**Hand-over after the customer visit: six-rotor survey drone**

The customer maps quarries and power lines by laser scanner. He wants a six-rotor survey drone of 1,200 mm wheelbase, to suit his landing stands. We expect to sell 240 a year.

- **Payload:** 0 to 6 kg, changed by hand. His scanner measures 300 x 180 x 120 mm, is held by four M4 screws on 40 x 15 mm, and takes 25 W at 18 to 48 V. It must hang 150 mm clear of the ground and be shielded from rotor vibration.
- **Mass:** 17 kg ready to fly, without payload.
- **Flight:** 100 minutes of hover without payload, to an empty pack, on about 1,700 W. His chargers serve 44.4 V lithium packs.
- **Loads:** every rotor position must bear 74 N of lift. A level touch-down at 1.2 m/s with full payload must bend nothing.
- **Transport:** packed up, the body goes into a case of 750 x 750 x 650 mm inside. No loose piece may be longer than 750 mm. One person sets it up without tools, and nothing that comes off may go back on wrongly.
- **Weather:** showers, and days of 40 °C.
- **Guidance:** centimetre positioning, a forward view for the pilot, and control and video over 5 km.
- **Cost:** at most €5,000 to build, without pack and scanner, and at most €30,000 for all tooling.

The maker is a mid-sized aircraft-equipment firm. It has machining, sheet-metal work, welding, routing, polymer printing and electronics assembly. Its suppliers mould, cast, forge, extrude, form plastics, wind springs and coat. Nobody among them lays up carbon, though standard carbon stock can be bought.

# The design

**1. What the brief means in newtons**

I expect the aircraft to weigh 18.9 kg without payload, so 24.9 kg is the design case. Hover then takes 24.9 x 9.81 / 6 = 41 N a rotor. The required 74 N is 1.8 times that, which leaves enough for gusts and steering.

**2. Rotors too large for their circle**

Neighbouring rotors on a 1,200 mm circle stand 591 to 618 mm apart. In one plane, with 20 mm between tips, propellers could measure 571 mm. Hover power goes roughly with one over diameter, so they would need 16 % more than 660 mm ones, and the 100 minutes would be lost.

I take 660 mm (26 inch) and let the discs overlap. Three motors stand on their arms and three hang below, in turn, which puts the propeller planes 116 mm apart. Upright rotors turn clockwise and hanging ones anticlockwise, so the torques cancel with only two kinds of arm.

**3. Motor without gearing**

- A bought 81-class stator and magnet ring gives 100 rpm/V, or 0.095 N m an ampere: 1.6 N m lasting at 17 A and 2.9 N m for seconds at 30 A.
- I estimate the need at 1.05 N m in empty hover, 1.4 N m with full payload and 2.5 N m at 74 N.
- Two 6900 bearings carry the shaft. In a hanging motor the thrust works against their wave spring, so the spring gives 80 N.
- The speed controller lies in the pod against its aluminium cover, which is the heat sink. In the shut hull it would have no moving air.

**4. Getting 1,860 mm of span into a case**

The arms must come off or fold. Hinged at the same joint, 335 mm from the centre, and folded down, an upright arm's motor with its propeller hub would reach 63 mm further out. The opposite pod reaches 29 mm out, so the body would be 762 mm wide. The leads would also flex at every fold.

I choose plug-in arms, drawn home by a captive M45 x 1.5 collar. Power and signal contacts mate on the way in. Two unequal lugs keep the motor level: 7 and 13 mm wide on upright arms, 9 and 11 mm on hanging ones. The lugs meet their claws 12 mm before home and the contacts only 6 mm before it, so a wrong or inverted arm stops with its contacts apart. Arms of one kind may change places, so all pods are black: a red pair for the nose could end up at the tail and mislead the pilot. Only the skids' nose ends are red.

The arm is stock carbon tube, 40 x 1. At the coupling's flange, 74 N x 262 mm / 1,165 mm³ gives 17 MPa, or about 50 MPa if the pin hole triples it, against some hundreds that such tube bears.

**5. One hull for six arms and rain**

Two flat plates with tube clamps would be light, but would need a second skin with six seals. A carbon shell would be lighter and stiffer, but it means bought-in handwork against the cost aim. An injection mould can't release a closed body with six hollow stubs, so it would take two halves, their joint and most of the tooling money.

I choose one rotationally moulded PA6 body with 3 mm walls, and a lid formed from polycarbonate. Strength suffices: at the inner end of a stub's neck, without the arm socket's help, 74 N x 337 mm / 2,930 mm³ gives 9 MPa. An antenna lead's hole, 318 mm from the rotor, triples 8 MPa to 24 MPa; damp PA6 at 40 °C yields at about 30 MPa. Fatigue, at 13 MPa beside that hole in loaded hover, is still to be tested on a stub.

Stiffness doesn't suffice, because nylon is soft. Each stub therefore gets two bonded 2 mm gussets, which stand on the floor and push by tabs into a 1.52 mm aluminium plate riveted round the hatch. Deck and belly plate, bonded to both sides of the floor, make it one beam for the legs.

**6. A 9.5 kg pack, changed by hand**

Hover needs 6 x 1.05 N m x 230 rad/s = 1,450 W at the shafts, or about 1,700 W at 85 % efficiency. A 12-cell pack of 64 Ah holds 2,840 Wh, which is 100 minutes.

It lies on a tray under the lid, between four stops, held by two straps. A 110 A anti-spark plug isolates it. The lid hooks in at the nose and snaps shut at the tail; a button frees it and a spring lifts it. The nose hook stands 26 mm left of the middle, the tail's in the middle. With both in the middle, a lid pressed on turned round would still catch the rim plate by about 1 mm; here its hooks land on plain plate and hold it 7 mm up. The slot round the button would let rain in, so a thin rubber skin, bonded to the lid, covers both. Silicone would take no glue.

**7. Scanner: quick to change, soft to the rotors**

A dovetail wedge stays on the scanner. It slides in from the nose to a stop pin, a sprung latch drops in, and a thumb screw takes out the play. Turned round, it meets the stop pin at once. A second pin closes the groove at the tail: without it, a payload turned round could go in from there while the latch is held out, and the thumb screw alone would hold it. Both knobs stand outside the scanner's 180 mm width.

The rail hangs on a carrier and four rubber buffers, with two wire strops in case the rubber tears. The payload has its own 24 V, 2 A supply with its own fuse, so a fault there leaves the radio running.

**8. Legs for a hard touch-down**

Four legs of 18 x 2 tube in 6061-T6 stand on two skids. The foot lies 183 mm out from the leg socket's mouth, so a leg yields at 240 MPa x 363 mm³ / 183 mm = 476 N. Four feet then press with 4 x 476 / 24.9 = 76 N on every kilogram, which I also use for pack and payload. The tube is bent soft and then aged.

**9. Antennas clear of blades and pack**

Both satellite antennas stand on stubs whose rotors hang. They are 318 mm from the rotor's axis, inside the 330 mm blade radius, so an upright rotor would hit them. The radio's two dipoles sit inside the nylon nose and tail, where the pack hides only one at a time. The radio has its own fan. A camera looks out of a recess in the nose.

**Making, at 240 a year**

- Hull: moulded closed; a router opens the hatch, and stubs and floor are drilled in a jig.
- Gussets, deck, belly plate, ribs, tray, carrier: routed phenolic laminate, no tools.
- Rim plate and pod covers: laser-cut aluminium.
- Pods, sockets, sleeves, collars, rail: milled or turned 6061. Motor bases and bells: turned 7075, with their critical seats cut in one chucking.
- Lid fittings, pack stops, latch guides, receiver case: sintered PA12, no moulds.
- Skin over the lid's button: moulded rubber.
- Bought: arm tubes, motor kits, controllers, propellers, avionics, pack, connectors, buffers.

**Assembly and service**

1. Bond and pin the six sockets; lower the gussets through the hatch and bond them.
2. Fit payload socket and safety switch, then bond deck and belly plate.
3. Screw on the landing frames.
4. Fit ribs, buffers, avionics, power board, leads, camera and dipoles.
5. Hang the carrier with rail and latch.
6. Rivet on the rim plate, then screw in the tray. Four screws later free it for access to the board.
7. Clamp on the antenna masts.
8. Build each arm, plug in its controller beside the open pod, and shut the cover last.
9. Plug in the arms, check spin on a bench supply, fit propellers, then pack and lid.

**Check against the brief**

Four changes still have to be worked out, and all of them hold up the release: the weight with its smaller pack, the skids' foam, the payload's buffers and keys for the propellers. The model that follows doesn't have them yet.

- Wheelbase 1,200 mm: met.
- 17 kg without payload: missed, at an estimated 18.9 kg. The nylon hull and metal legs cost part of the difference, but weigh only about 1.2 and 0.4 kg. Hover at 17 kg takes 1,700 x (17 / 18.9)^1.5 = 1,450 W, so a 56 Ah pack should do and saves 1.2 kg. The other 0.7 kg must come off everything but pack and legs, 8 % of 9 kg, without losing stiffness; thinner legs would yield sooner. Until that is found, the 64 Ah pack stays: at 17.7 kg hover takes 1,700 x (17.7 / 18.9)^1.5 = 1,540 W, and 56 Ah would last only 96 minutes.
- 100 minutes on 1,700 W: missed by a minute on paper, and to be tested. The sum just closes, with no reserve and without the electronics' 13 W or so. They make it 99 minutes, until the weight is saved. Then 56 Ah x 44.4 V / (1,450 + 13) W gives 102 minutes, too close to trust without a flight to an empty pack.
- 44.4 V: met.
- 74 N a rotor: motor torque met for seconds, 2.9 against an estimated 2.5 N m. The stubs' fatigue and the stiffness are to be tested: I expect a corner rotor to rise 5 to 7 mm. Some frame modes may lie near the rotors' 37 to 43 Hz, so the first aircraft needs a tap test and a notch filter.
- Touch-down at 1.2 m/s: missed on paper, and to be tested. A springy stop at 76 N a kilogram takes 1.2² / 76 = 19 mm; leg and foam give about 14 mm, so the skids need thicker foam, sized by drop tests. Floor, tray and carrier must also be worked out at 76 N a kilogram.
- Case: met, 594 x 670 x 567 mm with antennas. Longest loose piece: met, 660 mm across an arm's propeller.
- No tools: met for arms, lid, pack and payload.
- No wrong fitting: met for all that comes off by hand, missed for the propellers. The pack's plug is keyed, and two pins stop a payload that comes turned round or from the tail. An arm of the other kind stops, and arms of one kind are alike. A lid turned round stands on its hooks. But propellers of both hands fit every motor, either face up, so hubs and bells need keys that stop both mistakes.
- Scanner: hover with 6 kg within the motors' lasting torque, an estimated 1.4 against 1.6 N m; screws met; supply met with 48 W at 24 V; ground clearance met with 181 mm.
- Vibration: missed up and down, the rest to be tested. With 6 kg the mount should bounce at about 30 Hz, too near the rotors' 43 Hz to shield much up and down; sideways it is softer. A 3 kg payload comes nearer still. The buffers must be a quarter as stiff, which puts 6 kg at 15 Hz and 3 kg at 21 Hz; only a payload near 1 kg, at up to 37 Hz, then wants dampers of its own. At touch-down such buffers stretch at least 76 / (2π x 15)² = 9 mm, too much for 16 mm of rubber, so they must be taller, within the 31 mm of ground clearance to spare, with longer strops, and be drop-tested under load.
- Showers and 40 °C: to be tested. Arm joints, the lid's rim and its button are sealed, and floor and motor bells drain.
- Positioning, forward view: equipment fitted, accuracy to be tested. Radio: rated 10 km, range to be tested.
- Cost and tooling: not costed, so neither €5,000 nor €30,000 is shown. Moulded hull, routed plates, sintered fittings and bought motor kits are meant to serve them, but all parts and tools must be priced before release.

design.py (build123d, millimetres) builds the pieces and their assembly, and ends with product, the parts list, where each made piece names the folder of its shop programs. Its other words: bodies: what moves as one, the first standing still; joins: how the copies of a body hold; joints: a tree, each at 0 in the pose drawn; holds_by: the pair that keeps a setting, or hand, or load; stops: copies that meet at the end of a range; springs: their two ends; cables: drawn only; order: each copy with the way it comes from, and how far; show: about six seconds of the product at work; comes_out: pulls right out; carries: the load of its use; yearly: how many are made in a year; spec: the ratings, loads, sizes and flows of such a product; drives: what moves each axis; tools: tool points with their payload; balances: it walks, flies, swims or balances. Part 1 of 3:

FILE: design.py
"""Six-rotor survey drone: a one-piece hull with a lift-off lid, six plug-in arms with staggered rotors, two skids."""

import functools
import math

from build123d import *


# ---------------------------------------------------------------- layout: the nose is +x, heights count from the arms' plane
WHEELBASE = 1200
CORNER_BEARING, CORNER_HEADING = 31, 24  # a corner rotor seen from the centre; the way its arm points
BEARINGS = (CORNER_BEARING, 90, 180 - CORNER_BEARING, 180 + CORNER_BEARING, 270, -CORNER_BEARING)
HEADINGS = (CORNER_HEADING, 90, 180 - CORNER_HEADING, 180 + CORNER_HEADING, 270, -CORNER_HEADING)
ARMS = range(6)
HANGING = (1, 3, 5)  # these rotors hang under their arms
SPIN = [1 if k in HANGING else -1 for k in ARMS]  # +1 anticlockwise from above; the hands alternate, as steering in yaw needs, so there are two kinds of arm
GNSS_ARM, HELIX_ARM = 1, 3
SKID_DROP, FOAM_D = 403, 25
ARM_Z = SKID_DROP + FOAM_D / 2

# ---------------------------------------------------------------- holes for metric screws
CLEAR = {2: 2.4, 2.5: 2.9, 3: 3.4, 4: 4.5, 6: 6.6}
PITCH = {2: 0.4, 2.5: 0.45, 3: 0.5, 4: 0.7, 5: 0.8, 6: 1}
SINK = 2.24  # ISO 10642 head over thread
GLUE = 0.1  # play of a bonded seat

# ---------------------------------------------------------------- hull and lid
HULL_A, HULL_B, FULL_X, FULL_Y = 158, 198, 3.1, 2.7  # half length, half width, and how square the plan is
WALL = 3
BELLY_Z, BILGE, SEAM_Z, LIP_Z = -66, 16, 46, 51
SEAM_IN, TUCK = 4, 5  # nose and tail lean in by TUCK toward the belly
HULL_ROWS = [  # height, and how far the wall lies inside the widest plan
    *[(BELLY_Z + BILGE * (1 - math.cos(math.radians(a))), 1 + BILGE * (1 - math.sin(math.radians(a)))) for a in (0, 22.5, 45, 67.5, 90)],
    (-41, 0.8), (-29, 0.55), (-15, 0.25), (0, 0), (12, 0.3), (24, 0.9), (35, 2), (SEAM_Z, SEAM_IN)]
RIM_ROWS = [(SEAM_Z, 6.3), (LIP_Z, 7.7)]  # the lip that the lid sits over
RIM_ROOM = [(42.2, 6.3), (43.6, 8.4), (SEAM_Z, 9.3), (LIP_Z - WALL, 9.9)]
HATCH_IN = 20.5
RIM_T, RIM_IN, RIM_OPENING, RIM_BAYS, RIM_R = 1.52, 8.3, (214, 264, 32), (132, 314, 16), 6  # the plate on the lip
RIM_Z = LIP_Z + RIM_T
RIVET_D, RIVET_HOLE, RIVETS_AT = 3.2, 3.3, ((141.5, 45), (118, 134), (45, 181))
GUSSET_X, GUSSET_ROOT, GUSSET_TIP, GUSSET_GLUE = 14, 26, (350, 14.8), 1  # off the arm's axis; half heights in the stub; the glue line
GUSSET_TAB, GUSSET_R = 7, 5
GUSSETS = {  # along the arm: the wall at the bilge, under and over the stub and under the lip; the hatch's edge; the inner edge; the toe
    "side": (408, 407, 408.5, 413.5, 422.8, 440, 468), "outer": (427, 425, 425.5, 431.5, 441.2, 458, 470), "inner": (425.5, 423, 423.5, 428.5, 437.5, 454, 470)}
GUSSET_SIDES = {  # the arm, and the side of its axis; the inner gussets are those nearer to nose and tail
    "side": [(1, 1), (1, -1), (4, 1), (4, -1)], "outer": [(0, 1), (2, -1), (3, 1), (5, -1)], "inner": [(0, -1), (2, 1), (3, -1), (5, 1)]}
GUSSET_SLOT = (45, 3.6)  # an inner gusset is bonded in a slot of the deck
WEEP_AT, WEEP_D = (129.5, 45), 4  # drains in the floor, which also vent the barometer
STUB_END, STUB_NECK, STUB_CONE, STUB_IN = 298, 341, 377, 450  # along the arm, from the rotor's axis
NECK_D, ROOT_D, STUB_ROUND, BLEND = 44, 68, 25, 6
NECK_BORE = 39.5  # cleans up even where the moulded wall is a quarter thin
RECESS_X, RECESS_W, RECESS_TOP, RECESS_R = 143, 36, -20, 3
LENS_Z, LENS_D, LENS_HOLE = -30, 8, 8.2
LID_T, SEAM_GAP, LID_GLUE = 1.2, 0.3, 0.1
LID_ROWS = [(SEAM_Z + SEAM_GAP, 154, 194), (60, 150, 188), (74, 141, 177), (86, 129, 162), (96, 114, 143), (104, 96, 120),
            (110, 76, 95), (114, 54, 68), (116.4, 31, 39), (117.3, 14, 18), (117.5, 3, 4)]  # height, half length, half width
SLOT_Z, SLOT_W, SLOT_H = 58, 30, 5  # the catch's button shows in this slot at the tail
HOOK_W, HOOK_L, HOOK_LAND, HOOK_RAMP, HOOK_PLAY, HOOK_SLOT = 24, 2.3, 0.8, 25, 0.3, 7.5  # both hooks point aft under the rim plate
TONGUE_Y = 26  # the nose hook stands off the middle and the tail's on it, so that both meet plain plate if the lid is turned round
TONGUE_X, TONGUE_T, TONGUE_ROOT, TONGUE_PAD = 126, 2, 80, 120  # the leaf's aft face, and where its bonded pad begins
TONGUE_PLAY = 0.3  # under the rim plate, so that the tail can rise
CATCH_X, CATCH_T, BOW_T, BOW_H, BOW_Y, CATCH_PAD = -132, 3, 1.8, 8, 58, (14, 56.5, 68)  # the pads' width, bottom and top
BUTTON_PLAY, BUTTON_PROUD = 0.6, 2.6  # the hook is free before the button is flush
SKIN_T, SKIN_RIM, SKIN_PLAY = 0.5, 4, 0.2  # the skin over the button, its bonded rim, and its play before the button
GASKET_T, GASKET_A, GASKET_B, GASKET_W = 3, 151.5, 190, 5  # the lid's wall presses its edge in by about a quarter of its width
LIFTER_X, LIFTER_D, LIFTER_Z, LIFTER_PEG = -116, 12, 68, 6
LID_SPRING = (0.7, 8, 7, 26)  # wire, outside, coils, free length: it lifts with 8 N

# ---------------------------------------------------------------- coupling: z runs outward along the arm from the joint's face
JOINT_U = 265
THREAD_D, THREAD_P, THREAD_Z = 45, 1.5, (-22, -13)  # M45 x 1.5
PLUG_D, PLUG_L, PLUG_PLAY = 38, 25, 0.06  # the sleeve's pilot in the socket
SOCKET_SEAT, SOCKET_END = JOINT_U - STUB_END, -78
NOSE_D, LAND_D, BRAKE_GROOVE_D, GROOVE_W = 43, 44.6, 42, 2.65
WEB_T, WEB_HOLE, WEB_ROOM, SOCKET_FLOOR, SOCKET_BORE = 4, 16, 32, -32, 36.7
FLANGE_D, FLANGE_T, LAP, SLEEVE_BORE = 43, 3, 35, 35.6
SEAL_Z, SEAL_GROOVE_D = -19.5, 34.8
# The lugs enter their claws 12 before home, the thread catches at 8.5, the shroud enters at 7 and the pins at 6.
# An arm of the other kind, or one turned over, stops on its lugs, with thread and contacts still apart
LUG_L, LUG_ROOT_D, LUG_R, LUG_PLAY, CLAW_LEAD = 12, 38.9, 2.9, 0.05, 0.6
UPRIGHT_LUGS, HANGING_LUGS = (7, 13), (9, 11)
DOWEL_D, DOWEL_L, DOWEL_HOLE, DOWEL_SUNK, DOWEL_BAND = 4, 8, 3.97, 0.2, 33.6  # pins clock and secure the bonded joints; the bore under them
SOCKET_DOWEL_Z, SOCKET_DOWELS, SLEEVE_DOWEL_Z = -43, (-45, -135), 10.5
COLLAR_D, COLLAR_RING_D, COLLAR_TAIL_D, COLLAR_END, SKIRT_BORE = 47.8, 49.6, 43.4, 15, 45.4
COLLAR_TURNS = 13  # six free its thread, and the rest its O-ring and its skirt
CONTACT_D, CONTACT_T, CONTACT_L, CONTACT_SCREW, CONTACT_M = 30, 3, 12, 11.5, 2.5
POWER_PINS, SIGNAL_PIN = ((-3.8, -1.8), (3.8, -1.8)), (0, 4.4)
SHROUD, PIN_RECESS = (14.4, 12.8, 8), 1
TUBE_D, TUBE_WALL, PIN_HOLE = 40, 1, 3.1

# ---------------------------------------------------------------- pod: origin on the rotor's axis, the arm comes from -x, the motor stands on +z
POD_AF, POD_TOP, POD_BACK, POD_WALL, POD_FLOOR, COVER_T = 72, 20, -8, 2, 2.5, 1.9
POD_OPEN = POD_BACK + COVER_T
CUFF_D, CUFF_END, CUFF_SEAT, CUFF_SLOPE = 44, 86, 47, 30  # the socket for the tube
CUFF_BORE, CUFF_RELIEF_D, CUFF_RELIEF_U = TUBE_D + 0.04, 34, 43.5
PAD_Z, PAD_W, PAD_U, PIN_U = 23, 18, 45, 68
EAR_W, EAR_Z, EAR_U, EAR_R = 11, -29, 55, 6.5
SLIT_W, SLIT_U, SLIT_Z, SLIT_SAW = 1.2, 59, -44, 50  # width, where the saw's centre stops, and its diameter
CLAMP_Z, CLAMP_U, SPOT_D = -25.2, (62, 79), 6
WAY_D, WAY_Z = 19, 5.5  # leads pass from the tube into the pod
COVER_SCREW_R, COVER_SCREW_AT, BOSS_R, POCKET_R = 35, (-112.5, -67.5, -22.5, 22.5, 67.5, 112.5), 2.6, 5
COVER_HOLE, COVER_TAP, COVER_DRILL = 2.2, 5.5, 7.5
TUBE_L = JOINT_U - FLANGE_T - CUFF_SEAT

# ---------------------------------------------------------------- motor: 81 class outrunner, 36 slots, 42 poles, 100 rpm/V; heights as on the pod
BELL_D, BELL_Z, BELL_TOP, BELL_CHAMFER, BELL_BORE, CEILING = 87, 22.5, 46, 4.5, 84.6, 44.5
SEAT_D, SEAT_Z, PROP_PCD, PROP_PILOT = 37, 53, 31, 6
DRAIN_D, DRAIN_R = 2.5, 35  # rain leaves a hanging bell here
BASE_D, BASE_T, BASE_BOSS_D, STATOR_Z, STEM_D, PILOT_L = 78, 1.5, 44, 28, 28, 1.5
MOTOR_PCD, LEAD_R, LEAD_HOLE, BASE_HOLES = 36, 28.5, 10, 8
PHASE_D, PHASE_PCD, LEAD_SEAL_D, LEAD_SEAL_L = 2.4, 3.4, 10.6, 5
BEARING_BORE, BEARING_D, BEARING_W, RACE_D, BALL_D = 10, 22, 6, 13.8, 3  # 6900-2RS with C3 clearance
BEARING_SEAT, BEARING_WAY = 22.02, 19  # H7: the bearing at the foot is bonded and locates, the other slides; the bore between them
PRELOAD = (21.5, 17.5, 1)  # the wave spring under the sliding bearing, as fitted
BEARING_Z = (POD_TOP - PILOT_L, 36.5)
SHAFT_D, HEAD_D, HEAD_T, SPACER_D, SPACER_BORE = 10.005, 14, 2, 13.4, 10.2  # the journal is k5
BELL_HOLE, SHAFT_SEAT_D = 11, 11.04  # the bell's press fit
SHAFT_END, SHAFT_TAP, SHAFT_DRILL = BEARING_Z[0] + 0.3, 9, 12
STATOR_D, STACK, MAGNET_Z = 78.2, 10, (27, 39)
ESC_X, ESC_W, ESC_PAD, ESC_T = (-18, 28), 32, 0.5, 6
ESC_PLUG, ESC_SOCKET_L, PHASE_SOCKET_X = (13, 11, 6), 7, 8  # its two plugs: width, length, height

# ---------------------------------------------------------------- propeller, 26 inch
HUB_L, HUB_D, HUB_T, PROP_D = 84, 42, 10, 660
BLADE_ROWS = [  # radius, chord, angle, thickness, how far the chord's middle lies ahead
    (20, 33, 3, 8.5, 0), (34, 34, 13, 9, 0), (50, 39, 26, 8.5, 0.5), (72, 48, 32, 7, 1), (100, 55, 29, 6, 1), (130, 57, 25, 5.5, 0.5), (170, 54, 20, 4.5, -0.5),
    (210, 47, 17, 3.8, -1.5), (250, 39, 14, 3, -2), (290, 30, 12, 2.4, -2), (PROP_D / 2, 19, 11, 1.6, -2)]

# ---------------------------------------------------------------- landing gear
TRACK, LEG_X, SKID_L, SKID_D, SKID_WALL = 592, 148, 594, 10, 1
LEG_D, LEG_WALL, LEG_BEND_R, LEG_LEAN, LEG_SPLAY = 18, 2, 54, 30, 14
KNEE_Z, HIP_Z, LEG_GRIP, LEG_PIN, LEG_PIN_D = -340, -80, 32, 12, 4  # the leg turns level under the belly
LEG_PIN_HOLE = 3.97  # the pin's press fit in the socket
TEE_L, TEE_D, TEE_BOSS_D, TEE_NECK, TEE_TOP, TEE_SPIGOT, TEE_BORE = 30, 20, 15, 8, 20, 24, 10
TEE_SPIGOT_D = LEG_D - 2 * LEG_WALL - GLUE
FOAM_SHORT, FOAM_BORE = 76, 9.5
FOAM_LONG = SKID_L / 2 - LEG_X - TEE_L / 2
SHOE_L, SHOE_W, SHOE_T, SHOE_D, SHOE_BOLTS, SHOE_R = 30, 37, 7, 22.6, (9, 14.8), 4.9
LEG_REACH = (HIP_Z - KNEE_Z) * math.tan(math.radians(LEG_LEAN)) + LEG_BEND_R * math.tan(math.radians(90 - LEG_LEAN) / 2) + LEG_GRIP

# ---------------------------------------------------------------- antennas, on split clamps round two stubs
MAST_U, SADDLE_L, SADDLE_D, SADDLE_W, SADDLE_EAR, SADDLE_GAP, SADDLE_R = 318, 30, 50, 66, 4.5, 0.5, 4.9
SADDLE_FLAT, SADDLE_FLAT_W, SADDLE_SCREWS = 26, 29, (9, 29.4)
SPIGOT_D, SPIGOT_L, SPIGOT_BORE, MAST_WAY, BUSH_L = 20, 14, 15, 8, 10
GNSS_POST_D, GNSS_Z, GNSS_BASE, GNSS_TOP, GNSS_CAP, GNSS_WALL = 24, 110, (74, 58, 12), (66, 50), 29, 1.6
GNSS_SCREWS = (29.5, 21.5)
HELIX_POST_D, HELIX_Z, HELIX_D, HELIX_L, HELIX_ROOF, SMA_D = 28, 63, 27.5, 54, 2.5, 6.35

# ---------------------------------------------------------------- under the belly
FLOOR_L, FLOOR_W, FLOOR_R, PLATE_T = 246, 250, 16, 2
BELLY_PLATE_Z, DECK_Z = BELLY_Z - PLATE_T, BELLY_Z + WALL
DECK_TOP = DECK_Z + PLATE_T
BUFFER_AT, BUFFER_D, BUFFER_H, BUFFER_PLATE, BUFFER_NUT = (110, 71), 20, 20, 2, 6
CARRIER_T, CARRIER_LOBE, CARRIER_WAIST = 6, 15, 5
CARRIER_Z = BELLY_PLATE_Z - BUFFER_H - CARRIER_T
RAIL_L, RAIL_W, RAIL_H, RAIL_R, RAIL_SCREWS = 60, 56, 12, 4, (22, 23.5)
THUMB_L, THUMB_POINT = 80, 120  # the clamp screw's length, and the angle of its point, which lies on the flank
STOP_PIN_X, STOP_GROOVE, WEDGE_RAMP = 22, (5, 3.5), (12, 12.8)  # the groove's width and depth; the ramp's length, and the half width at its foot
RAIL_TAIL, TAIL_PIN = 8, (-RAIL_L / 2 - DOWEL_D / 2 - 0.5, 8)  # the rail runs on behind the wedge, where a second pin closes its groove
LATCH_D, LATCH_HOLE, LATCH_SEAT, LATCH_TIP, LATCH_END, LATCH_TRAVEL, LATCH_THREAD = 4, 4.2, 13.3, 13.7, 104, 5.5, 10
CLIP, KNOB = (7, 3.2, 0.6), (16, 8, 9.2, 4)  # DIN 6799 3.2; DIN 466 M4: rim, hub, height, the rim's height
LATCH_SPRING, LATCH_FITTED = (0.6, 5.6, 16, 35), 26  # wire, outside, coils, free length: it presses with 5 N
GUIDE_W, GUIDE_END, GUIDE_FLANGE, GUIDE_SCREW, GUIDE_BORE = 10, 80, (28, 12, 9), (10, 74), 6
CLIP_Y = RAIL_W / 2 + CLIP[2]
DOVETAIL_W, DOVETAIL_H, DOVETAIL_ANGLE, DOVETAIL_PLAY = 38, 7, 60, 0.1
WEDGE_DROP, WEDGE_STEM, WEDGE_HOLES, WEDGE_LAND = 8, 24.4, (20, 7.5), 1  # room for fingers over the payload, and four M4 for it
STROP_D, STROP_EYE, STROP_BOW = 1.5, (8, 4.3, 0.8), 9
PAYLOAD_SOCKET, PAYLOAD_HOLE = (-35, 152), 16.5  # GX16
SAFETY_AT, SAFETY_L = (-35, -152), 22  # the safety switch, for the same hole
DECK_WINDOWS, DECK_GRID = (88, 56, 12), (0, 72, 1, 3)
CARRIER_WINDOW, CARRIER_WINDOW_X, CARRIER_SLOT, CARRIER_SLOT_Y = (56, 96), 72, (64, 26), 53
WASHER, SHIM, WAVE_WASHER = (12, 6.4, 1.6), (12, 6, 0.5), (9, 4.3, 0.5)  # ISO 7089 M6, DIN 988, DIN 137 M4

# ---------------------------------------------------------------- inside the hull
RIB_X, RIB_L, RIB_TAB, RIB_TAB_Y = 72, 220, 20, 50
RIB_WINDOWS = ((-79, 46), (0, 88), (79, 46))  # middle, width
TRAY_Z, TRAY_L, TRAY_W, TRAY_R = -20, 210, 260, 30
TRAY_TOP = TRAY_Z + PLATE_T
TRAY_WINDOW, TRAY_GRID = (52, 56, 10), (66, 70, 2, 3)
POST_AT, POST_D, POST_TAP, POST_DRILL = (86, 43), 8, 9, 12
PACK, PACK_PAD, PACK_R = (190, 240, 100), 5, 8  # 12S 64 Ah
PACK_Z = TRAY_TOP + PACK_PAD
HANDLE = (25, 130, 14, 2)  # the webbing on the pack: width, length, rise, thickness
STRAP_X, STRAP_W, STRAP_T = 55, 25, 1.2
STOP, STOP_SCREW = (36, 8, 18), 11
MAIN_AT, MAIN_PINS, MAIN_SCREW, MAIN_BODY, MAIN_TAB = (27, 146), 7, 19.5, (30, 14), 155  # the anti-spark plug
BOARD, BOARD_R, BOARD_HOLES, STANDOFF = (120, 160, 2), 4, (54, 38), 6
BOARD_Z = DECK_TOP + STANDOFF
BOARD_TOP = BOARD_Z + BOARD[2]
OUTLETS = ((46, 1, 30), (0, 1, -16), (-46, 1, -30), (-46, -1, -30), (0, -1, -16), (46, -1, 30))  # for each arm: x, which end of the board, x of its signal socket
OUTLET, OUTLET_PITCH, OUTLET_PINS, OUTLET_HOLE, LEAD_PLUG_L = (15.5, 17.5, 8.2), 7.2, 15.5, 2.7, 16  # XT60
TERMINAL_AT, TERMINAL, TERMINAL_GRID, TERMINAL_HOLE, LUG_REACH = (21, 52), (10, 7), 4.435, 1.85, 24  # the battery leads' screw terminals
PILOT_SOCKET_X, RADIO_SOCKET_Y, PAYLOAD_OUTLET = 46, 20, (-50, 51)
PILOT, PILOT_FEET, GEL = (70, 44, 18), (27, 14), (12, 6)  # the flight controller and its gel pads
RADIO_X, RADIO, RECEIVER_X, RECEIVER, BOX_SCREW = 98, (40, 64, 18), -98, (40, 64, 14), 24
FINS, FIN, FIN_PITCH, COOLER_X = 9, (1, 58, 6), 3, -5.5  # the radio's cooler, beside the camera's lead
FAN, FAN_BORE, FAN_HUB, FAN_BLADES, FAN_BLADE = (25, 7), 23, 11, 7, (6, 5, 0.6)  # and its fan
CAMERA = (16, 19, 19)
DIPOLE_AT, DIPOLE = (150.4, -45), (12, 70)  # the face of the nose antenna; its width and height
PLUG_GRIP = 0.04  # by which a plug is larger than its socket

MIN, MAX, MID = Align.MIN, Align.MAX, Align.CENTER
UP, DOWN = (MID, MID, MIN), (MID, MID, MAX)
CUT = Mode.SUBTRACT
FLIP = Rot(180, 0, 0)


def polar(r, angle):
    return r * math.cos(math.radians(angle)), r * math.sin(math.radians(angle))


def corners(x, y):
    return [(x, y), (-x, y), (-x, -y), (x, -y)]


MOTOR_SCREWS = [polar(MOTOR_PCD / 2, 45 + 90 * k) for k in range(4)]
PROP_SCREWS = [polar(PROP_PCD / 2, 90 * k) for k in range(4)]
DRAINS = [polar(DRAIN_R, 45 + 90 * k) for k in range(4)]
PHASES = [Vector(LEAD_R, 0) + Vector(polar(PHASE_PCD / 2, a)) for a in (-120, 0, 120)]
COVER_SCREWS = [polar(COVER_SCREW_R, a) for a in COVER_SCREW_AT]
CONTACT_SCREWS = [(CONTACT_SCREW, 0), (-CONTACT_SCREW, 0)]


def arm_frame(k):
    """On rotor k's axis in the arms' plane, x pointing out along the arm."""
    return Pos(*polar(WHEELBASE / 2, BEARINGS[k])) * Rot(0, 0, HEADINGS[k])


def leg_frames():
    """On the skid's axis under each leg, x pointing out in the leg's plane."""
    return [Pos(x, y, -SKID_DROP) * Rot(0, 0, math.copysign(90 - math.copysign(LEG_SPLAY, x), y)) for x, y in corners(LEG_X, TRACK / 2)]


def shoe_frames():
    return [f * Pos(SHOE_L / 2 - LEG_REACH, 0, SKID_DROP + HIP_Z) for f in leg_frames()]


def floor_holes():
    """Places and screw sizes of the holes that pass through belly plate, hull and deck."""
    shoes = [(f * Pos(x, y)).position for f in shoe_frames() for x, y in corners(*SHOE_BOLTS)]
    boxes = [(x, y) for x in (RADIO_X, RECEIVER_X) for y in (BOX_SCREW, -BOX_SCREW)]
    return {3: corners(*BOARD_HOLES) + boxes, 4: [(p.X, p.Y) for p in shoes] + corners(*POST_AT), 6: corners(*BUFFER_AT)}


def turned(profile):
    """A solid of revolution about z from its corners (diameter, z)."""
    with BuildPart() as part:
        with BuildSketch(Plane.XZ):
            Polygon(*[(d / 2, z) for d, z in profile], align=None)
        revolve(axis=Axis.Z)
    return part.part


def blind_thread(size, tap, drill):
    """The room of a tapped blind hole, its mouth at the origin, running down."""
    core = size - PITCH[size]
    return turned([(0, 0), (size, 0), (size, -tap), (core, -tap), (core, -drill), (0, -drill - core / 2 / math.tan(math.radians(59)))])


# ================================================================ hull and lid
def plan(a, b, z=0):
    """The hull's plan at height z: flat at nose and tail, fuller at the sides."""
    points = []
    for k in range(32):
        c, s = polar(1, 180 + k * 360 / 32)
        near, far = 0.5, 1.5
        for _ in range(40):
            r = (near + far) / 2
            near, far = (r, far) if abs(r * c) ** FULL_X + abs(r * s) ** FULL_Y < 1 else (near, r)
        points.append(Vector(a * r * c, b * r * s, z))
    return Face(Wire([Edge.make_spline(points, periodic=True, parameters=list(range(33)))]))


def plans(rows):
    return [plan(HULL_A - inset - TUCK * (min(z, 0) / BELLY_Z) ** 2, HULL_B - inset, z) for z, inset in rows]


def hull_rows(wall):
    """The hull's rows, moved in by a wall."""
    if not wall:
        return HULL_ROWS
    rows = [(BELLY_Z + wall, HULL_ROWS[0][1])]
    for (z0, in0), (z, inset), (z1, in1) in zip(HULL_ROWS, HULL_ROWS[1:], HULL_ROWS[2:]):
        run = math.hypot(z1 - z0, in1 - in0)
        rows.append((z - wall * (in1 - in0) / run, inset + wall * (z1 - z0) / run))
    return rows + RIM_ROOM[:1]


@functools.cache
def hull_tub(wall):
    with BuildPart() as tub:
        loft(plans(hull_rows(wall)))
    return tub.part


@functools.cache
def hull_body(wall):
    """The closed hull as it is moulded; with a wall, the room inside it."""
    with BuildPart() as stub:
        with BuildSketch(Plane.XZ) as half:
            Polygon((-STUB_END - wall, 0), (-STUB_END - wall, wall - NECK_D / 2), (-STUB_NECK, wall - NECK_D / 2),
                    (-STUB_CONE, wall - ROOT_D / 2), (-STUB_IN, wall - ROOT_D / 2), (-STUB_IN, 0), align=None)
            fillet(half.vertices().filter_by_position(Axis.X, -STUB_CONE - 1, -STUB_NECK + 1), STUB_ROUND)
        revolve(axis=Axis.X)
    with BuildPart() as recess:
        with BuildSketch(Plane.YZ.offset(RECESS_X - wall)) as mouth:
            Polygon((-RECESS_W / 2 - wall, RECESS_TOP + wall), (-RECESS_W / 2 - wall - 1, BELLY_Z - 10),
                    (RECESS_W / 2 + wall + 1, BELLY_Z - 10), (RECESS_W / 2 + wall, RECESS_TOP + wall), align=None)
            fillet(mouth.vertices().group_by(Axis.Y)[-1], RECESS_R + wall)
        extrude(amount=30)
        fillet(recess.faces().sort_by(Axis.X)[0].edges().filter_by_position(Axis.Z, BELLY_Z, 0), RECESS_R - 1 + wall)
    with BuildPart() as body:
        add(hull_tub(wall))
        with Locations(*[arm_frame(k) for k in ARMS]):
            add(stub.part)
        fillet([e for e in body.edges().filter_by(GeomType.BSPLINE)
                if e.bounding_box().min.Z > BELLY_Z + BILGE and e.bounding_box().max.Z < RIM_ROOM[0][0] - 3], BLEND + wall)
        loft(plans(RIM_ROOM if wall else RIM_ROWS), ruled=True)
        add(recess.part, mode=CUT)
    return body.part


def hatch():
    return plan(HULL_A - HATCH_IN, HULL_B - HATCH_IN)


def rivet_places():
    return [place for x, y in RIVETS_AT for place in corners(x, y)]


def joint_frame(k):
    """On the face of arm k's coupling: z points out along the arm, y up."""
    return arm_frame(k) * Pos(-JOINT_U, 0) * Rot(0, 90, 90)


def radial(angle, z):
    """On a coupling's axis, z pointing outward at that angle."""
    return Pos(0, 0, z) * Rot(0, 0, angle) * Rot(0, 90, 0)


def gusset_frames(kind):
    """On the rotors' axes, x pointing in along the arm, y up."""
    return [(k, arm_frame(k) * Pos(0, side * GUSSET_X - PLATE_T / 2) * Rot(90, 180, 0)) for k, side in GUSSET_SIDES[kind]]


@functools.cache
def make_hull():
    with BuildPart() as hull:
        add(hull_body(0))
        add(hull_body(WALL), mode=CUT)
        with BuildSketch(Plane.XY.offset(LIP_Z - WALL - 1)):
            add(hatch())
            with Locations(*rivet_places()):
                Circle(RIVET_HOLE / 2)
        extrude(amount=WALL + 2, mode=CUT)
        with Locations(*[arm_frame(k) * Pos(1 - STUB_END, 0) * Rot(0, 90, 0) for k in ARMS]):
            Cylinder(NECK_BORE / 2, STUB_NECK - STUB_END + 10, align=DOWN, mode=CUT)
        with Locations(*[joint_frame(k) * radial(angle, SOCKET_DOWEL_Z) for k in ARMS for angle in SOCKET_DOWELS]):
            Cylinder(DOWEL_D / 2, NECK_D, align=UP, mode=CUT)
        with Locations(*[arm_frame(k) * Pos(-MAST_U, 0) for k in (GNSS_ARM, HELIX_ARM)]):
            Cylinder(MAST_WAY / 2, NECK_D, align=UP, mode=CUT)
        with BuildSketch(Plane.XY.offset(BELLY_Z - 1)):
            for size, places in floor_holes().items():
                with Locations(*places):
                    Circle(CLEAR[size] / 2)
            with Locations(PAYLOAD_SOCKET, SAFETY_AT):
                Circle(PAYLOAD_HOLE / 2)
            with Locations(*corners(*WEEP_AT)):
                Circle(WEEP_D / 2)
        extrude(amount=WALL + 1.5, mode=CUT)
        with Locations(Pos(RECESS_X - WALL / 2, 0, LENS_Z) * Rot(0, 90, 0)):
            Cylinder(LENS_HOLE / 2, WALL + 2, mode=CUT)
    return hull.part


@functools.cache
def lid_body(wall):
    """The lid's outside; with a wall, the room under it."""
    rows = []
    for k, (z, a, b) in enumerate(LID_ROWS):
        (z0, a0, b0), (z1, a1, b1) = LID_ROWS[max(k - 1, 0)], LID_ROWS[min(k + 1, len(LID_ROWS) - 1)]
        slope = math.atan2((a0 - a1 + b0 - b1) / 2, z1 - z0)
        rows.append((a - wall * math.cos(slope), b - wall * math.cos(slope), z - wall * math.sin(slope)))
    with BuildPart() as dome:
        loft([plan(*row) for row in rows])
    return dome.part


def make_lid():
    with BuildPart() as lid:
        add(lid_body(0))
        add(lid_body(LID_T), mode=CUT)
        with BuildSketch(Plane.YZ.offset(-HULL_A)):
            with Locations((0, SLOT_Z)):
                SlotOverall(SLOT_W, SLOT_H)
        extrude(amount=15, mode=CUT)
    return lid.part


def hook(x, thick, top, play=0):
    """Section of a leaf that hangs from top with its aft face at x, and of its barb."""
    face = LIP_Z - play
    foot = face - HOOK_LAND - HOOK_L / math.tan(math.radians(HOOK_RAMP))
    return [(x, top), (x, face), (x - HOOK_L, face), (x - HOOK_L, face - HOOK_LAND), (x, foot), (x + thick, foot), (x + thick, top)]


def make_lid_tongue():
    # Bonded inside the lid's nose, and set with the lid shut. It hooks loosely under the rim plate, and slips out forward once the tail is up.
    # If the lid is pushed on flat, its ramp springs it past the plate
    with BuildPart() as tongue:
        with BuildSketch(Plane.XZ.offset(-TONGUE_Y)) as section:
            Polygon(*hook(TONGUE_X, TONGUE_T, TONGUE_ROOT, TONGUE_PLAY), (HULL_A, TONGUE_ROOT), (HULL_A, LID_ROWS[-1][0]), (TONGUE_PAD, LID_ROWS[-1][0]),
                    (TONGUE_PAD, TONGUE_ROOT), align=None)
            fillet([v for v in section.vertices() if abs(v.Y - TONGUE_ROOT) < 0.1 and TONGUE_PAD + 1 < v.X < HULL_A - 1], 1.5)
        extrude(amount=HOOK_W / 2, both=True)
        add(lid_body(LID_T + LID_GLUE), mode=Mode.INTERSECT)
    return tongue.part


def make_lid_catch():
    # A bow, bonded in the lid's tail at both ends, carries the button and a hook; about 12 N on the button free it
    width, bottom, top = CATCH_PAD
    with BuildPart() as button:
        with BuildSketch(Plane.YZ.offset(CATCH_X)):
            with Locations((0, SLOT_Z)):
                SlotOverall(SLOT_W - 2 * BUTTON_PLAY, SLOT_H - BUTTON_PLAY)
        extrude(amount=-HULL_A - CATCH_X)
        add(Pos(-BUTTON_PROUD, 0) * lid_body(0), mode=Mode.INTERSECT)
    with BuildPart() as catch:
        with Locations(*[(CATCH_X + BOW_T, s * (BOW_Y + width / 2), bottom) for s in (1, -1)]):
            Box(HULL_A + CATCH_X, width, top - bottom, align=(MAX, MID, MIN))
        with Locations((CATCH_X, 0, SLOT_Z)):
            Box(BOW_T, 2 * (BOW_Y + width), BOW_H, align=(MIN, MID, MID))
        add(lid_body(LID_T + LID_GLUE), mode=Mode.INTERSECT)
        with BuildSketch(Plane.XZ):
            Polygon(*hook(CATCH_X, CATCH_T, SLOT_Z + BOW_H / 2), align=None)
        extrude(amount=HOOK_W / 2, both=True)
        add(button.part)
    return catch.part


def button_room(grow, cover):
    """The lid's slot, grown to all sides, from the catch out to that cover."""
    with BuildPart() as room:
        with BuildSketch(Plane.YZ.offset(CATCH_X)):
            with Locations((0, SLOT_Z)):
                SlotOverall(SLOT_W + 2 * grow, SLOT_H + 2 * grow)
        extrude(amount=-HULL_A - CATCH_X)
        add(cover, mode=Mode.INTERSECT)
    return room.part


def make_lid_skin():
    # Bonded on the lid round the slot: it keeps rain out, and is thin enough to give with the button
    front = -BUTTON_PROUD - SKIN_PLAY
    with BuildPart() as skin:
        add(button_room(SKIN_RIM, lid_body(-LID_GLUE - SKIN_T)))
        add(button_room(SKIN_T, Pos(front - SKIN_T, 0) * lid_body(0)))
        add(button_room(0, Pos(front, 0) * lid_body(0)), mode=CUT)
        add(lid_body(-LID_GLUE), mode=CUT)
    return skin.part


def make_lid_lifter():
    # Bonded under the lid's tail; its spring stands on the rim plate, and raises the freed tail by a finger's grip
    wire, outside, _, _ = LID_SPRING
    peg = outside - 2 * wire - GLUE
    with BuildPart() as lifter:
        with Locations((LIFTER_X, 0, LIFTER_Z)):
            add(turned([(0, -LIFTER_PEG), (peg - 1, -LIFTER_PEG), (peg, 0.5 - LIFTER_PEG), (peg, 0), (LIFTER_D, 0), (LIFTER_D, LIFTER_Z), (0, LIFTER_Z)]))
        add(lid_body(LID_T + 1.5 * LID_GLUE), mode=Mode.INTERSECT)
    return lifter.part


def coil(spring, fitted):
    wire, outside, _, _ = spring
    return ring(outside, outside - 2 * wire, fitted)


def make_lid_spring():
    return coil(LID_SPRING, LIFTER_Z - RIM_Z)


def make_lid_gasket():
    # Sponge ring on the rim plate, under the lid's skirt; the lid's sloping wall presses its outer edge
    with BuildPart() as gasket:
        with BuildSketch():
            add(plan(GASKET_A, GASKET_B))
            add(plan(GASKET_A - GASKET_W, GASKET_B - GASKET_W), mode=CUT)
        extrude(amount=GASKET_T)
    return gasket.part


def make_rim_plate():
    with BuildPart() as plate:
        with BuildSketch(mode=Mode.PRIVATE) as opening:
            RectangleRounded(*RIM_OPENING)
            RectangleRounded(*RIM_BAYS)
            fillet([v for v in opening.vertices() if abs(abs(v.X) - RIM_BAYS[0] / 2) + abs(abs(v.Y) - RIM_OPENING[1] / 2) < 0.1], RIM_R)
        with BuildSketch():
            add(plan(HULL_A - RIM_IN, HULL_B - RIM_IN))
            add(opening.sketch, mode=CUT)
            with Locations(*rivet_places()):
                Circle(RIVET_HOLE / 2, mode=CUT)
            with Locations(*[(x - HOOK_PLAY + HOOK_SLOT / 2, y) for x, y in ((TONGUE_X, TONGUE_Y), (CATCH_X, 0))]):
                RectangleRounded(HOOK_SLOT, HOOK_W + 4, 1, mode=CUT)
            for kind, (*_, hatch_edge, _, _) in GUSSETS.items():
                for k, frame in gusset_frames(kind):
                    with Locations(Pos((frame * Pos(hatch_edge + GUSSET_TAB / 2, 0, PLATE_T / 2)).position) * Rot(0, 0, HEADINGS[k])):
                        Rectangle(GUSSET_TAB + 2 * GLUE, PLATE_T + 2 * GLUE, mode=CUT)
        extrude(amount=RIM_T)
    return plate.part


def gusset(kind):
    # Two are bonded into each stub: they stop on the hatch's edge, and lead the arm's moment into the floor and, by a tab, into the rim plate
    bilge, low, high, lip, hatch_edge, edge, toe = GUSSETS[kind]
    (tip, half), foot, under, step, tab = GUSSET_TIP, DECK_Z, LIP_Z - WALL - GUSSET_GLUE, TRAY_Z - 0.5, hatch_edge + GUSSET_TAB
    back = [(edge, step), *[(toe, step)] * (kind == "side"), (toe, foot)]  # a side gusset's step backs the tray when the main plug is pushed home
    with BuildPart() as plate:
        with BuildSketch() as outline:
            Polygon((bilge, foot), (low, -GUSSET_ROOT), (STUB_CONE, -GUSSET_ROOT), (tip, -half), (tip, half), (STUB_CONE, GUSSET_ROOT), (high, GUSSET_ROOT),
                    (high, under - 8), (lip, under - 3), (lip, under), (hatch_edge, under), (hatch_edge, RIM_Z), (tab, RIM_Z), (tab, under + 1),
                    (edge, under + 1 + tab - edge), *back, align=None)
            fillet([v for v in outline.vertices() if v.Y < foot + 1 and v.X < bilge + 1], BILGE - WALL)
            fillet([v for v in outline.vertices() if abs(abs(v.Y) - GUSSET_ROOT) < 0.1], BLEND + WALL + GUSSET_GLUE)
            fillet([v for v in outline.vertices() if abs(v.Y - under + 3) < 0.1 or abs(v.Y - under - 1) < 0.1 or abs(v.Y - step) < 0.1 and v.X > edge - 1], GUSSET_R)
            fillet([v for v in outline.vertices() if abs(v.Y - under) + abs(v.X - hatch_edge) < 0.1], 1.7)
        extrude(amount=PLATE_T)
    return plate.part


def make_gusset():
    return gusset("side")


def make_outer_gusset():
    return gusset("outer")


def make_inner_gusset():
    return gusset("inner")


# ================================================================ coupling
def socket_outside():
    back, front = THREAD_Z
    return [(NOSE_D - 0.6, 0), (NOSE_D, -0.3), (NOSE_D, front), (THREAD_D, front - 1.2), (THREAD_D, back), (BRAKE_GROOVE_D, back),
            (BRAKE_GROOVE_D, back - GROOVE_W), (LAND_D, back - GROOVE_W), (LAND_D, SOCKET_SEAT), (NECK_BORE - 2 * GLUE, SOCKET_SEAT),
            (NECK_BORE - 2 * GLUE, SOCKET_END + 0.6), (NECK_BORE - 2 * GLUE - 1.2, SOCKET_END)]


def socket_inside():
    """The seal passes the claws free, and is squeezed by the cone behind them."""
    nose, web = LUG_ROOT_D + 2 * LUG_PLAY, SOCKET_FLOOR - WEB_T
    return [(SOCKET_BORE + 0.6, SOCKET_END), (SOCKET_BORE, SOCKET_END + 0.3), (SOCKET_BORE, SOCKET_DOWEL_Z - 5.5), (DOWEL_BAND, SOCKET_DOWEL_Z - 4),
            (DOWEL_BAND, web), (WEB_HOLE, web), (WEB_HOLE, SOCKET_FLOOR), (WEB_ROOM, SOCKET_FLOOR), (WEB_ROOM, -PLUG_L - 1.5), (PLUG_D, -PLUG_L - 1.5),
            (PLUG_D, -LUG_L - 2), (nose, -LUG_L - 0.5), (nose, -CLAW_LEAD), (nose + 2 * CLAW_LEAD, 0)]


def lug_outline(widths, play):
    """A collar with a lug to each side, which runs on past the flange; with play, their claws."""
    root = LUG_ROOT_D / 2 + play
    with BuildSketch() as outline:
        Circle(root)
        for align, width in zip((MIN, MAX), widths):
            Rectangle(THREAD_D / 2 + 3 + play, width + 2 * play, align=(align, MID))
        fillet(outline.vertices().filter_by_position(Axis.X, -root, root), LUG_R - play)
    return outline.sketch


def stub_socket(widths, mast_way):
    """Bonded and pinned in a stub: thread for the collar, bore for the arm's pilot, two claws, a web for the contacts."""
    with BuildPart() as socket:
        add(turned(socket_outside() + socket_inside()))
        with BuildSketch():
            add(lug_outline(widths, LUG_PLAY))
        extrude(amount=-LUG_L - 0.5, mode=CUT)
        loft([lug_outline(widths, LUG_PLAY + CLAW_LEAD), Pos(0, 0, -CLAW_LEAD) * lug_outline(widths, LUG_PLAY)], ruled=True, mode=CUT)
        with Locations((0, 0, SOCKET_FLOOR)), Locations(*CONTACT_SCREWS):
            Cylinder(CONTACT_M / 2, WEB_T, align=DOWN, mode=CUT)
        with Locations(*[radial(angle, SOCKET_DOWEL_Z) for angle in SOCKET_DOWELS]):
            Cylinder(DOWEL_HOLE / 2, NECK_D, align=UP, mode=CUT)
        if mast_way:
            with Locations(radial(90, JOINT_U - MAST_U)):
                Cylinder(MAST_WAY / 2, NECK_D, align=UP, mode=CUT)
    return socket.part


def make_stub_socket():
    return stub_socket(UPRIGHT_LUGS, False)


def make_hanging_stub_socket():
    return stub_socket(HANGING_LUGS, True)


def sleeve_outside():
    pilot, lap = PLUG_D - PLUG_PLAY, TUBE_D - 2 * TUBE_WALL - 2 * GLUE
    return [(lap - 1.2, FLANGE_T + LAP), (lap, FLANGE_T + LAP - 0.6), (lap, FLANGE_T), (FLANGE_D, FLANGE_T), (FLANGE_D, -LUG_L),
            (pilot, -LUG_L), (pilot, SEAL_Z + GROOVE_W / 2), (SEAL_GROOVE_D, SEAL_Z + GROOVE_W / 2), (SEAL_GROOVE_D, SEAL_Z - GROOVE_W / 2),
            (pilot, SEAL_Z - GROOVE_W / 2), (pilot, 1 - PLUG_L), (pilot - 2, -PLUG_L)]


def sleeve_inside():
    return [(WEB_HOLE, -PLUG_L), (WEB_HOLE, WEB_T - PLUG_L), (WEB_ROOM, WEB_T - PLUG_L), (WEB_ROOM, SEAL_Z + 2.5), (DOWEL_BAND, SEAL_Z + 4),
            (DOWEL_BAND, SLEEVE_DOWEL_Z + 4), (SLEEVE_BORE, SLEEVE_DOWEL_Z + 5), (SLEEVE_BORE, FLANGE_T + LAP - 0.2), (SLEEVE_BORE + 0.4, FLANGE_T + LAP)]


def arm_sleeve(widths, motor_side):
    # Bonded in the tube, and pinned on the motor's side, under the collar: flange, pilot with its seal, two lugs, a web for the contacts
    with BuildPart() as sleeve:
        add(turned(sleeve_outside() + sleeve_inside()))
        with BuildSketch():
            Circle(FLANGE_D)
            add(lug_outline(widths, 0), mode=CUT)
        extrude(amount=-LUG_L, mode=CUT)
        with Locations((0, 0, -PLUG_L)), Locations(*CONTACT_SCREWS):
            Cylinder(CONTACT_M / 2, WEB_T, align=UP, mode=CUT)
        with Locations(radial(motor_side, SLEEVE_DOWEL_Z)):
            Cylinder(DOWEL_HOLE / 2, TUBE_D, align=UP, mode=CUT)
    return sleeve.part


def make_arm_sleeve():
    return arm_sleeve(UPRIGHT_LUGS, 90)


def make_hanging_arm_sleeve():
    return arm_sleeve(HANGING_LUGS, -90)


def collar_outside():
    mouth = SOCKET_SEAT + 0.5
    return [(COLLAR_TAIL_D - 1, COLLAR_END), (COLLAR_TAIL_D, COLLAR_END - 0.5), (COLLAR_TAIL_D, 7.5), (COLLAR_D, 4.5), (COLLAR_D, -1), (COLLAR_RING_D, -3),
            (COLLAR_RING_D, -10), (COLLAR_D, -12), (COLLAR_D, -25), (COLLAR_RING_D, -27), (COLLAR_RING_D, mouth + 0.5), (COLLAR_RING_D - 1, mouth)]


def collar_inside():
    mouth, (back, front) = SOCKET_SEAT + 0.5, THREAD_Z
    return [(SKIRT_BORE + 1.2, mouth), (SKIRT_BORE, mouth + 1.6), (SKIRT_BORE, back + 0.5), (THREAD_D, back + 0.5), (THREAD_D, front - 1), (SKIRT_BORE, front - 1),
            (SKIRT_BORE, FLANGE_T), (TUBE_D + 0.3, FLANGE_T), (TUBE_D + 0.3, COLLAR_END - 0.3), (TUBE_D + 0.9, COLLAR_END)]


def make_collar():
    """The ring nut, captive on the tube; its thread is anodised and greased. Its skirt squeezes an O-ring, which keeps it from running loose."""
    return turned(collar_outside() + collar_inside())


def make_arm_tube():
    """Stock carbon tube. Its two holes lie on one line, so they clock the pod to the sleeve's lugs."""
    with BuildPart() as tube:
        Cylinder(TUBE_D / 2, TUBE_L, align=UP)
        Cylinder(TUBE_D / 2 - TUBE_WALL, TUBE_L, align=UP, mode=CUT)
        for d, z in ((DOWEL_D, SLEEVE_DOWEL_Z - FLANGE_T), (PIN_HOLE, TUBE_L + CUFF_SEAT - PIN_U)):
            with Locations(radial(90, z)):
                Cylinder(d / 2, TUBE_D, align=UP, mode=CUT)
    return tube.part


def contact_body():
    """Flange on z = 0 to CONTACT_T, the body with its solder cups below."""
    with BuildPart() as body:
        Cylinder(CONTACT_D / 2, CONTACT_T, align=UP)
        Cylinder(WEB_HOLE / 2 - 0.2, CONTACT_L, align=DOWN)
        with Locations((0, 0, CONTACT_T)), Locations(*CONTACT_SCREWS):
            CounterSinkHole(CLEAR[CONTACT_M] / 2, SINK * CONTACT_M / 2, CONTACT_T, 90)
    return body.part


def shroud(play):
    with BuildSketch() as section:
        Circle(SHROUD[0] / 2 + play)
        Circle(SHROUD[1] / 2 - play, mode=CUT)
        Rectangle(3 - 2 * play, SHROUD[0], align=(MID, MAX), mode=CUT)
    return section.sketch


def contact_pins():
    """Two for power and three for the signal."""
    with BuildSketch() as section:
        with Locations(*POWER_PINS):
            Circle(3.5 / 2)
        with Locations(SIGNAL_PIN), GridLocations(2.5, 0, 3, 1):
            Circle(0.5)
    return section.sketch


def make_arm_plug():
    """The pins stand back in the shroud."""
    with BuildPart() as plug:
        add(contact_body())
        extrude(Pos(0, 0, CONTACT_T) * shroud(0), amount=SHROUD[2], dir=(0, 0, 1))
        extrude(Pos(0, 0, CONTACT_T) * contact_pins(), amount=SHROUD[2] - PIN_RECESS, dir=(0, 0, 1))
    return plug.part


def make_arm_receptacle():
    with BuildPart() as receptacle:
        add(contact_body())
        for section in (shroud(0.2), contact_pins()):
            extrude(Pos(0, 0, CONTACT_T) * section, amount=SHROUD[2], dir=(0, 0, -1), mode=CUT)
    return receptacle.part


# ================================================================ pod
def pod_outline():
    """Eight flats; the one toward the arm is as wide as the socket."""
    corner = POD_AF / 2 / math.cos(math.radians(22.5))
    neck = (CUFF_D / 2 - POD_AF / 2 * math.sqrt(2), CUFF_D / 2)
    with BuildSketch() as outline:
        Polygon(*[polar(corner, a) for a in COVER_SCREW_AT], neck, (-POD_AF / 2, CUFF_D / 2), (-POD_AF / 2, -CUFF_D / 2), (neck[0], -neck[1]), align=None)
        fillet([v for v in outline.vertices() if abs(v.X - neck[0]) < 0.1], EAR_R)
    return outline.sketch


def pod_pocket():
    with BuildSketch() as pocket:
        RegularPolygon(POD_AF / 2 - POD_WALL, 8, major_radius=False, rotation=22.5)
        with Locations(*COVER_SCREWS):
            Circle(BOSS_R, mode=CUT)
        fillet(pocket.vertices(), POCKET_R)
    return pocket.sketch


def cuff_outline():
    """The socket seen along the arm: round, a pad on the motor's side, the clamp's ears opposite."""
    r, corner = CUFF_D / 2, math.hypot(PAD_W / 2, PAD_Z)
    foot = polar(r, math.degrees(math.atan2(PAD_Z, PAD_W / 2) - math.acos(r / corner)))
    with BuildSketch() as outline:
        Circle(r)
        Polygon((0, 0), foot, (PAD_W / 2, PAD_Z), (-PAD_W / 2, PAD_Z), (-foot[0], foot[1]), align=None)
        Rectangle(EAR_W, -EAR_Z, align=(MID, MAX))
        fillet(outline.vertices().filter_by_position(Axis.Y, -r, 1 - r), EAR_R)
        fillet(outline.vertices().group_by(Axis.Y)[0], 1)
    return outline.sketch


def make_pod():
    """Holds the motor, houses its controller and clamps the tube."""
    run = (POD_BACK - EAR_Z) * math.tan(math.radians(CUFF_SLOPE))
    with BuildPart() as pod:
        with BuildSketch(Plane.YZ.offset(-CUFF_END)):
            add(cuff_outline())
        extrude(amount=CUFF_END - POD_AF / 2)
        with BuildSketch(Plane.XZ):
            Polygon((-PAD_U, POD_TOP), (0, POD_TOP), (0, PAD_Z + 1), (-PAD_U, PAD_Z + 1), align=None)
            Polygon((-POD_AF / 2, POD_BACK), (-POD_AF / 2 - run, EAR_Z), (0, EAR_Z), (0, POD_BACK), align=None)
            Polygon((-EAR_U, -CUFF_D / 2), (-EAR_U, EAR_Z - 1), (0, EAR_Z - 1), (0, -CUFF_D / 2), align=None)
        extrude(amount=CUFF_D, both=True, mode=CUT)
        with BuildSketch(Plane.XY.offset(POD_OPEN)):
            add(pod_outline())
        extrude(amount=POD_TOP - POD_OPEN)
        with BuildSketch(Plane.XY.offset(POD_OPEN)):
            add(pod_pocket())
        extrude(amount=POD_TOP - POD_FLOOR - POD_OPEN, mode=CUT)
        with BuildSketch(Plane.XY.offset(POD_TOP)):
            Circle(STEM_D / 2)
            with Locations(*MOTOR_SCREWS):
                Circle(CLEAR[4] / 2)
            with Locations((LEAD_R, 0)):
                Circle(LEAD_HOLE / 2)
        extrude(amount=-POD_FLOOR, mode=CUT)
        with Locations(*[Pos(x, y, POD_OPEN) * FLIP for x, y in COVER_SCREWS]):
            add(blind_thread(2, COVER_TAP, COVER_DRILL), mode=CUT)
        with Locations(Rot(0, -90, 0)):
            add(turned([(0, CUFF_END), (CUFF_BORE + 1, CUFF_END), (CUFF_BORE, CUFF_END - 0.5), (CUFF_BORE, CUFF_SEAT), (CUFF_RELIEF_D, CUFF_SEAT),
                        (CUFF_RELIEF_D, CUFF_RELIEF_U), (0, CUFF_RELIEF_U)]), mode=CUT)
        with Locations(Pos(-CUFF_SEAT, 0, WAY_Z) * Rot(0, 90, 0)):
            Cylinder(WAY_D / 2, CUFF_SEAT - POD_AF / 2 + POD_WALL + 1, align=UP, mode=CUT)
        with Locations((-PIN_U, 0, 0)):
            Cylinder(3 / 2, PAD_Z, align=UP, mode=CUT)
        with Locations(*[Pos(-u, 0, CLAMP_Z) * Rot(90, 0, 0) for u in CLAMP_U]):
            Cylinder(3 / 2, CUFF_D / 2, align=DOWN, mode=CUT)
            Cylinder(CLEAR[3] / 2, CUFF_D / 2, align=UP, mode=CUT)
            with Locations((0, 0, EAR_W / 2)):
                Cylinder(SPOT_D / 2, CUFF_D / 2, align=UP, mode=CUT)
        with BuildSketch(Plane.XZ):
            with Locations((-SLIT_U - CUFF_END / 2, SLIT_Z)):
                SlotCenterToCenter(CUFF_END, SLIT_SAW)
        extrude(amount=SLIT_W / 2, both=True, mode=CUT)
    return pod.part

def cover_blank():
    with BuildPart() as blank:
        with BuildSketch():
            add(pod_outline())
            with Locations((0.2 - POD_AF / 2, 0)):
                Rectangle(5, POD_AF, align=(MAX, MID), mode=CUT)
        extrude(amount=COVER_T)
    return blank.part


def make_pod_cover():
    """Closes the pod and is the controller's heat sink."""
    with BuildPart() as cover:
        add(cover_blank())
        with Locations((0, 0, COVER_T)), Locations(*COVER_SCREWS):
            CounterSinkHole(COVER_HOLE / 2, SINK * 2 / 2, COVER_T, 90)
    return cover.part


def esc_sockets():
    """On the mouths of the controller's two sockets, z pointing out: for supply and signal, and for the phases."""
    return [Pos(x, 0, ESC_T + ESC_PLUG[2] / 2) * Rot(0, 0, turn) * Rot(0, 90, 90) for x, turn in ((ESC_X[0], 180), (PHASE_SOCKET_X, 0))]


def esc_key(grip):
    with BuildSketch() as section:
        Rectangle(ESC_PLUG[0] - 2 + grip, ESC_PLUG[2] - 2 + grip)
        chamfer(section.vertices().group_by(Axis.X)[0], 1)
    return section.sketch


def make_speed_controller():
    # Heat spreader below, then the potted board with its two capacitors and two keyed sockets
    with BuildPart() as esc:
        with BuildSketch():
            with Locations((sum(ESC_X) / 2, 0)):
                RectangleRounded(ESC_X[1] - ESC_X[0], ESC_W, 2)
        extrude(amount=ESC_T)
        with Locations(*[Pos(ESC_X[0], y, ESC_T + 3) * Rot(0, 90, 0) for y in (11, -11)]):
            Cylinder(4, 20, align=UP)
        with Locations(*esc_sockets()):
            Box(ESC_PLUG[0], ESC_PLUG[2], ESC_SOCKET_L, align=DOWN)
        with BuildSketch(*esc_sockets()):
            add(esc_key(0))
        extrude(amount=2 - ESC_SOCKET_L, mode=CUT)
    return esc.part


def make_controller_plug():
    # On the arm's leads it passes sleeve, tube and pod; the phases' contacts are clipped into theirs behind the lead seal
    width, length, height = ESC_PLUG
    with BuildPart() as plug:
        Box(width, height, length, align=UP)
        extrude(esc_key(PLUG_GRIP), amount=ESC_SOCKET_L - 2, dir=(0, 0, -1))
    return plug.part


def make_lead_seal():
    # Squeezed in the motor's lead hole: keeps rain out of pod and arm, and the three phases off the metal
    with BuildPart() as seal:
        with BuildSketch():
            with Locations((LEAD_R, 0)):
                Circle(LEAD_SEAL_D / 2)
            with Locations(*PHASES):
                Circle(PHASE_D / 2, mode=CUT)
        extrude(amount=LEAD_SEAL_L)
    return seal.part


def make_thermal_pad():
    with BuildPart() as pad:
        with Locations((sum(ESC_X) / 2, 0)):
            Box(ESC_X[1] - ESC_X[0] - 4, ESC_W - 4, ESC_PAD, align=UP)
    return pad.part


# ================================================================ motor and propeller
def base_outside():
    low, high = BEARING_Z[0], BEARING_Z[1] + BEARING_W
    stem = STEM_D - 0.05
    return [(stem - 1, high), (stem, high - 0.5), (stem, STATOR_Z), (BASE_BOSS_D, STATOR_Z), (BASE_BOSS_D, POD_TOP + BASE_T), (BASE_D, POD_TOP + BASE_T),
            (BASE_D, POD_TOP), (stem, POD_TOP), (stem, low + 0.4), (stem - 0.8, low)]


def base_inside():
    low, high = BEARING_Z
    spring = high - PRELOAD[2]
    return [(BEARING_SEAT + 0.6, low), (BEARING_SEAT, low + 0.3), (BEARING_SEAT, low + BEARING_W), (BEARING_WAY, low + BEARING_W), (BEARING_WAY, spring),
            (BEARING_SEAT, spring), (BEARING_SEAT, high + BEARING_W - 0.3), (BEARING_SEAT + 0.6, high + BEARING_W)]


def make_motor_base():
    """Carries the stator outside its stem and the two bearings inside."""
    with BuildPart() as base:
        add(turned(base_outside() + base_inside()))
        with BuildSketch(Plane.XY.offset(POD_TOP)):
            with Locations(*MOTOR_SCREWS):
                Circle(4 / 2)
            with PolarLocations(LEAD_R, BASE_HOLES):  # one passes the leads, the others save weight
                Circle(LEAD_HOLE / 2)
        extrude(amount=STATOR_Z - POD_TOP, mode=CUT)
    return base.part


def bell_outside():
    return [(SEAT_D - 1, SEAT_Z), (SEAT_D, SEAT_Z - 0.5), (SEAT_D, BELL_TOP + 1.5), (SEAT_D + 3, BELL_TOP), (BELL_D - 2 * BELL_CHAMFER, BELL_TOP),
            (BELL_D, BELL_TOP - BELL_CHAMFER), (BELL_D, BELL_Z + 0.3), (BELL_D - 0.6, BELL_Z)]


def bell_inside():
    return [(BELL_BORE + 0.6, BELL_Z), (BELL_BORE, BELL_Z + 0.3), (BELL_BORE, MAGNET_Z[1]), (BELL_BORE - 2, MAGNET_Z[1]), (BELL_BORE - 2, CEILING - 3),
            (BELL_BORE - 8, CEILING), (BELL_HOLE, CEILING), (BELL_HOLE, SEAT_Z - HEAD_T - 0.4), (BELL_HOLE + 0.8, SEAT_Z - HEAD_T),
            (HEAD_D + 1, SEAT_Z - HEAD_T), (HEAD_D + 1, SEAT_Z)]


def make_motor_bell():
    """The magnets drive it, and it drives the propeller through four screws."""
    with BuildPart() as bell:
        add(turned(bell_outside() + bell_inside()))
        with Locations((0, 0, SEAT_Z)), Locations(*PROP_SCREWS):
            Cylinder(3 / 2, SEAT_Z - CEILING, align=DOWN, mode=CUT)
        with Locations((0, 0, BELL_TOP)), Locations(*DRAINS):
            Cylinder(DRAIN_D / 2, BELL_TOP - CEILING, align=DOWN, mode=CUT)
    return bell.part


def shaft_outside():
    pilot = PROP_PILOT - 0.05
    return [(pilot - 1, SEAT_Z + 4), (pilot, SEAT_Z + 3.5), (pilot, SEAT_Z - 0.2), (HEAD_D, SEAT_Z - 0.2), (HEAD_D, SEAT_Z - HEAD_T),
            (SHAFT_SEAT_D, SEAT_Z - HEAD_T), (SHAFT_SEAT_D, CEILING + 1.2), (SHAFT_D, CEILING + 0.3), (SHAFT_D, SHAFT_END + 0.8), (SHAFT_D - 0.6, SHAFT_END)]


def make_motor_shaft():
    # Its head holds the bell against the thrust; a screw in its foot, set with thread locker, clamps spacers and inner rings
    with BuildPart() as shaft:
        add(turned([(0, SEAT_Z + 4), *shaft_outside(), (0, SHAFT_END)]))
        with Locations(Pos(0, 0, SHAFT_END) * FLIP):
            add(blind_thread(4, SHAFT_TAP, SHAFT_DRILL), mode=CUT)
    return shaft.part


def ring(outer, inner, length):
    with BuildPart() as part:
        Cylinder(outer / 2, length, align=UP)
        Cylinder(inner / 2, length, align=UP, mode=CUT)
    return part.part


def make_bearing_spacer():
    return ring(SPACER_D, SPACER_BORE, BEARING_Z[1] - BEARING_Z[0] - BEARING_W)


def make_bell_spacer():
    return ring(SPACER_D, SPACER_BORE, CEILING - BEARING_Z[1] - BEARING_W)
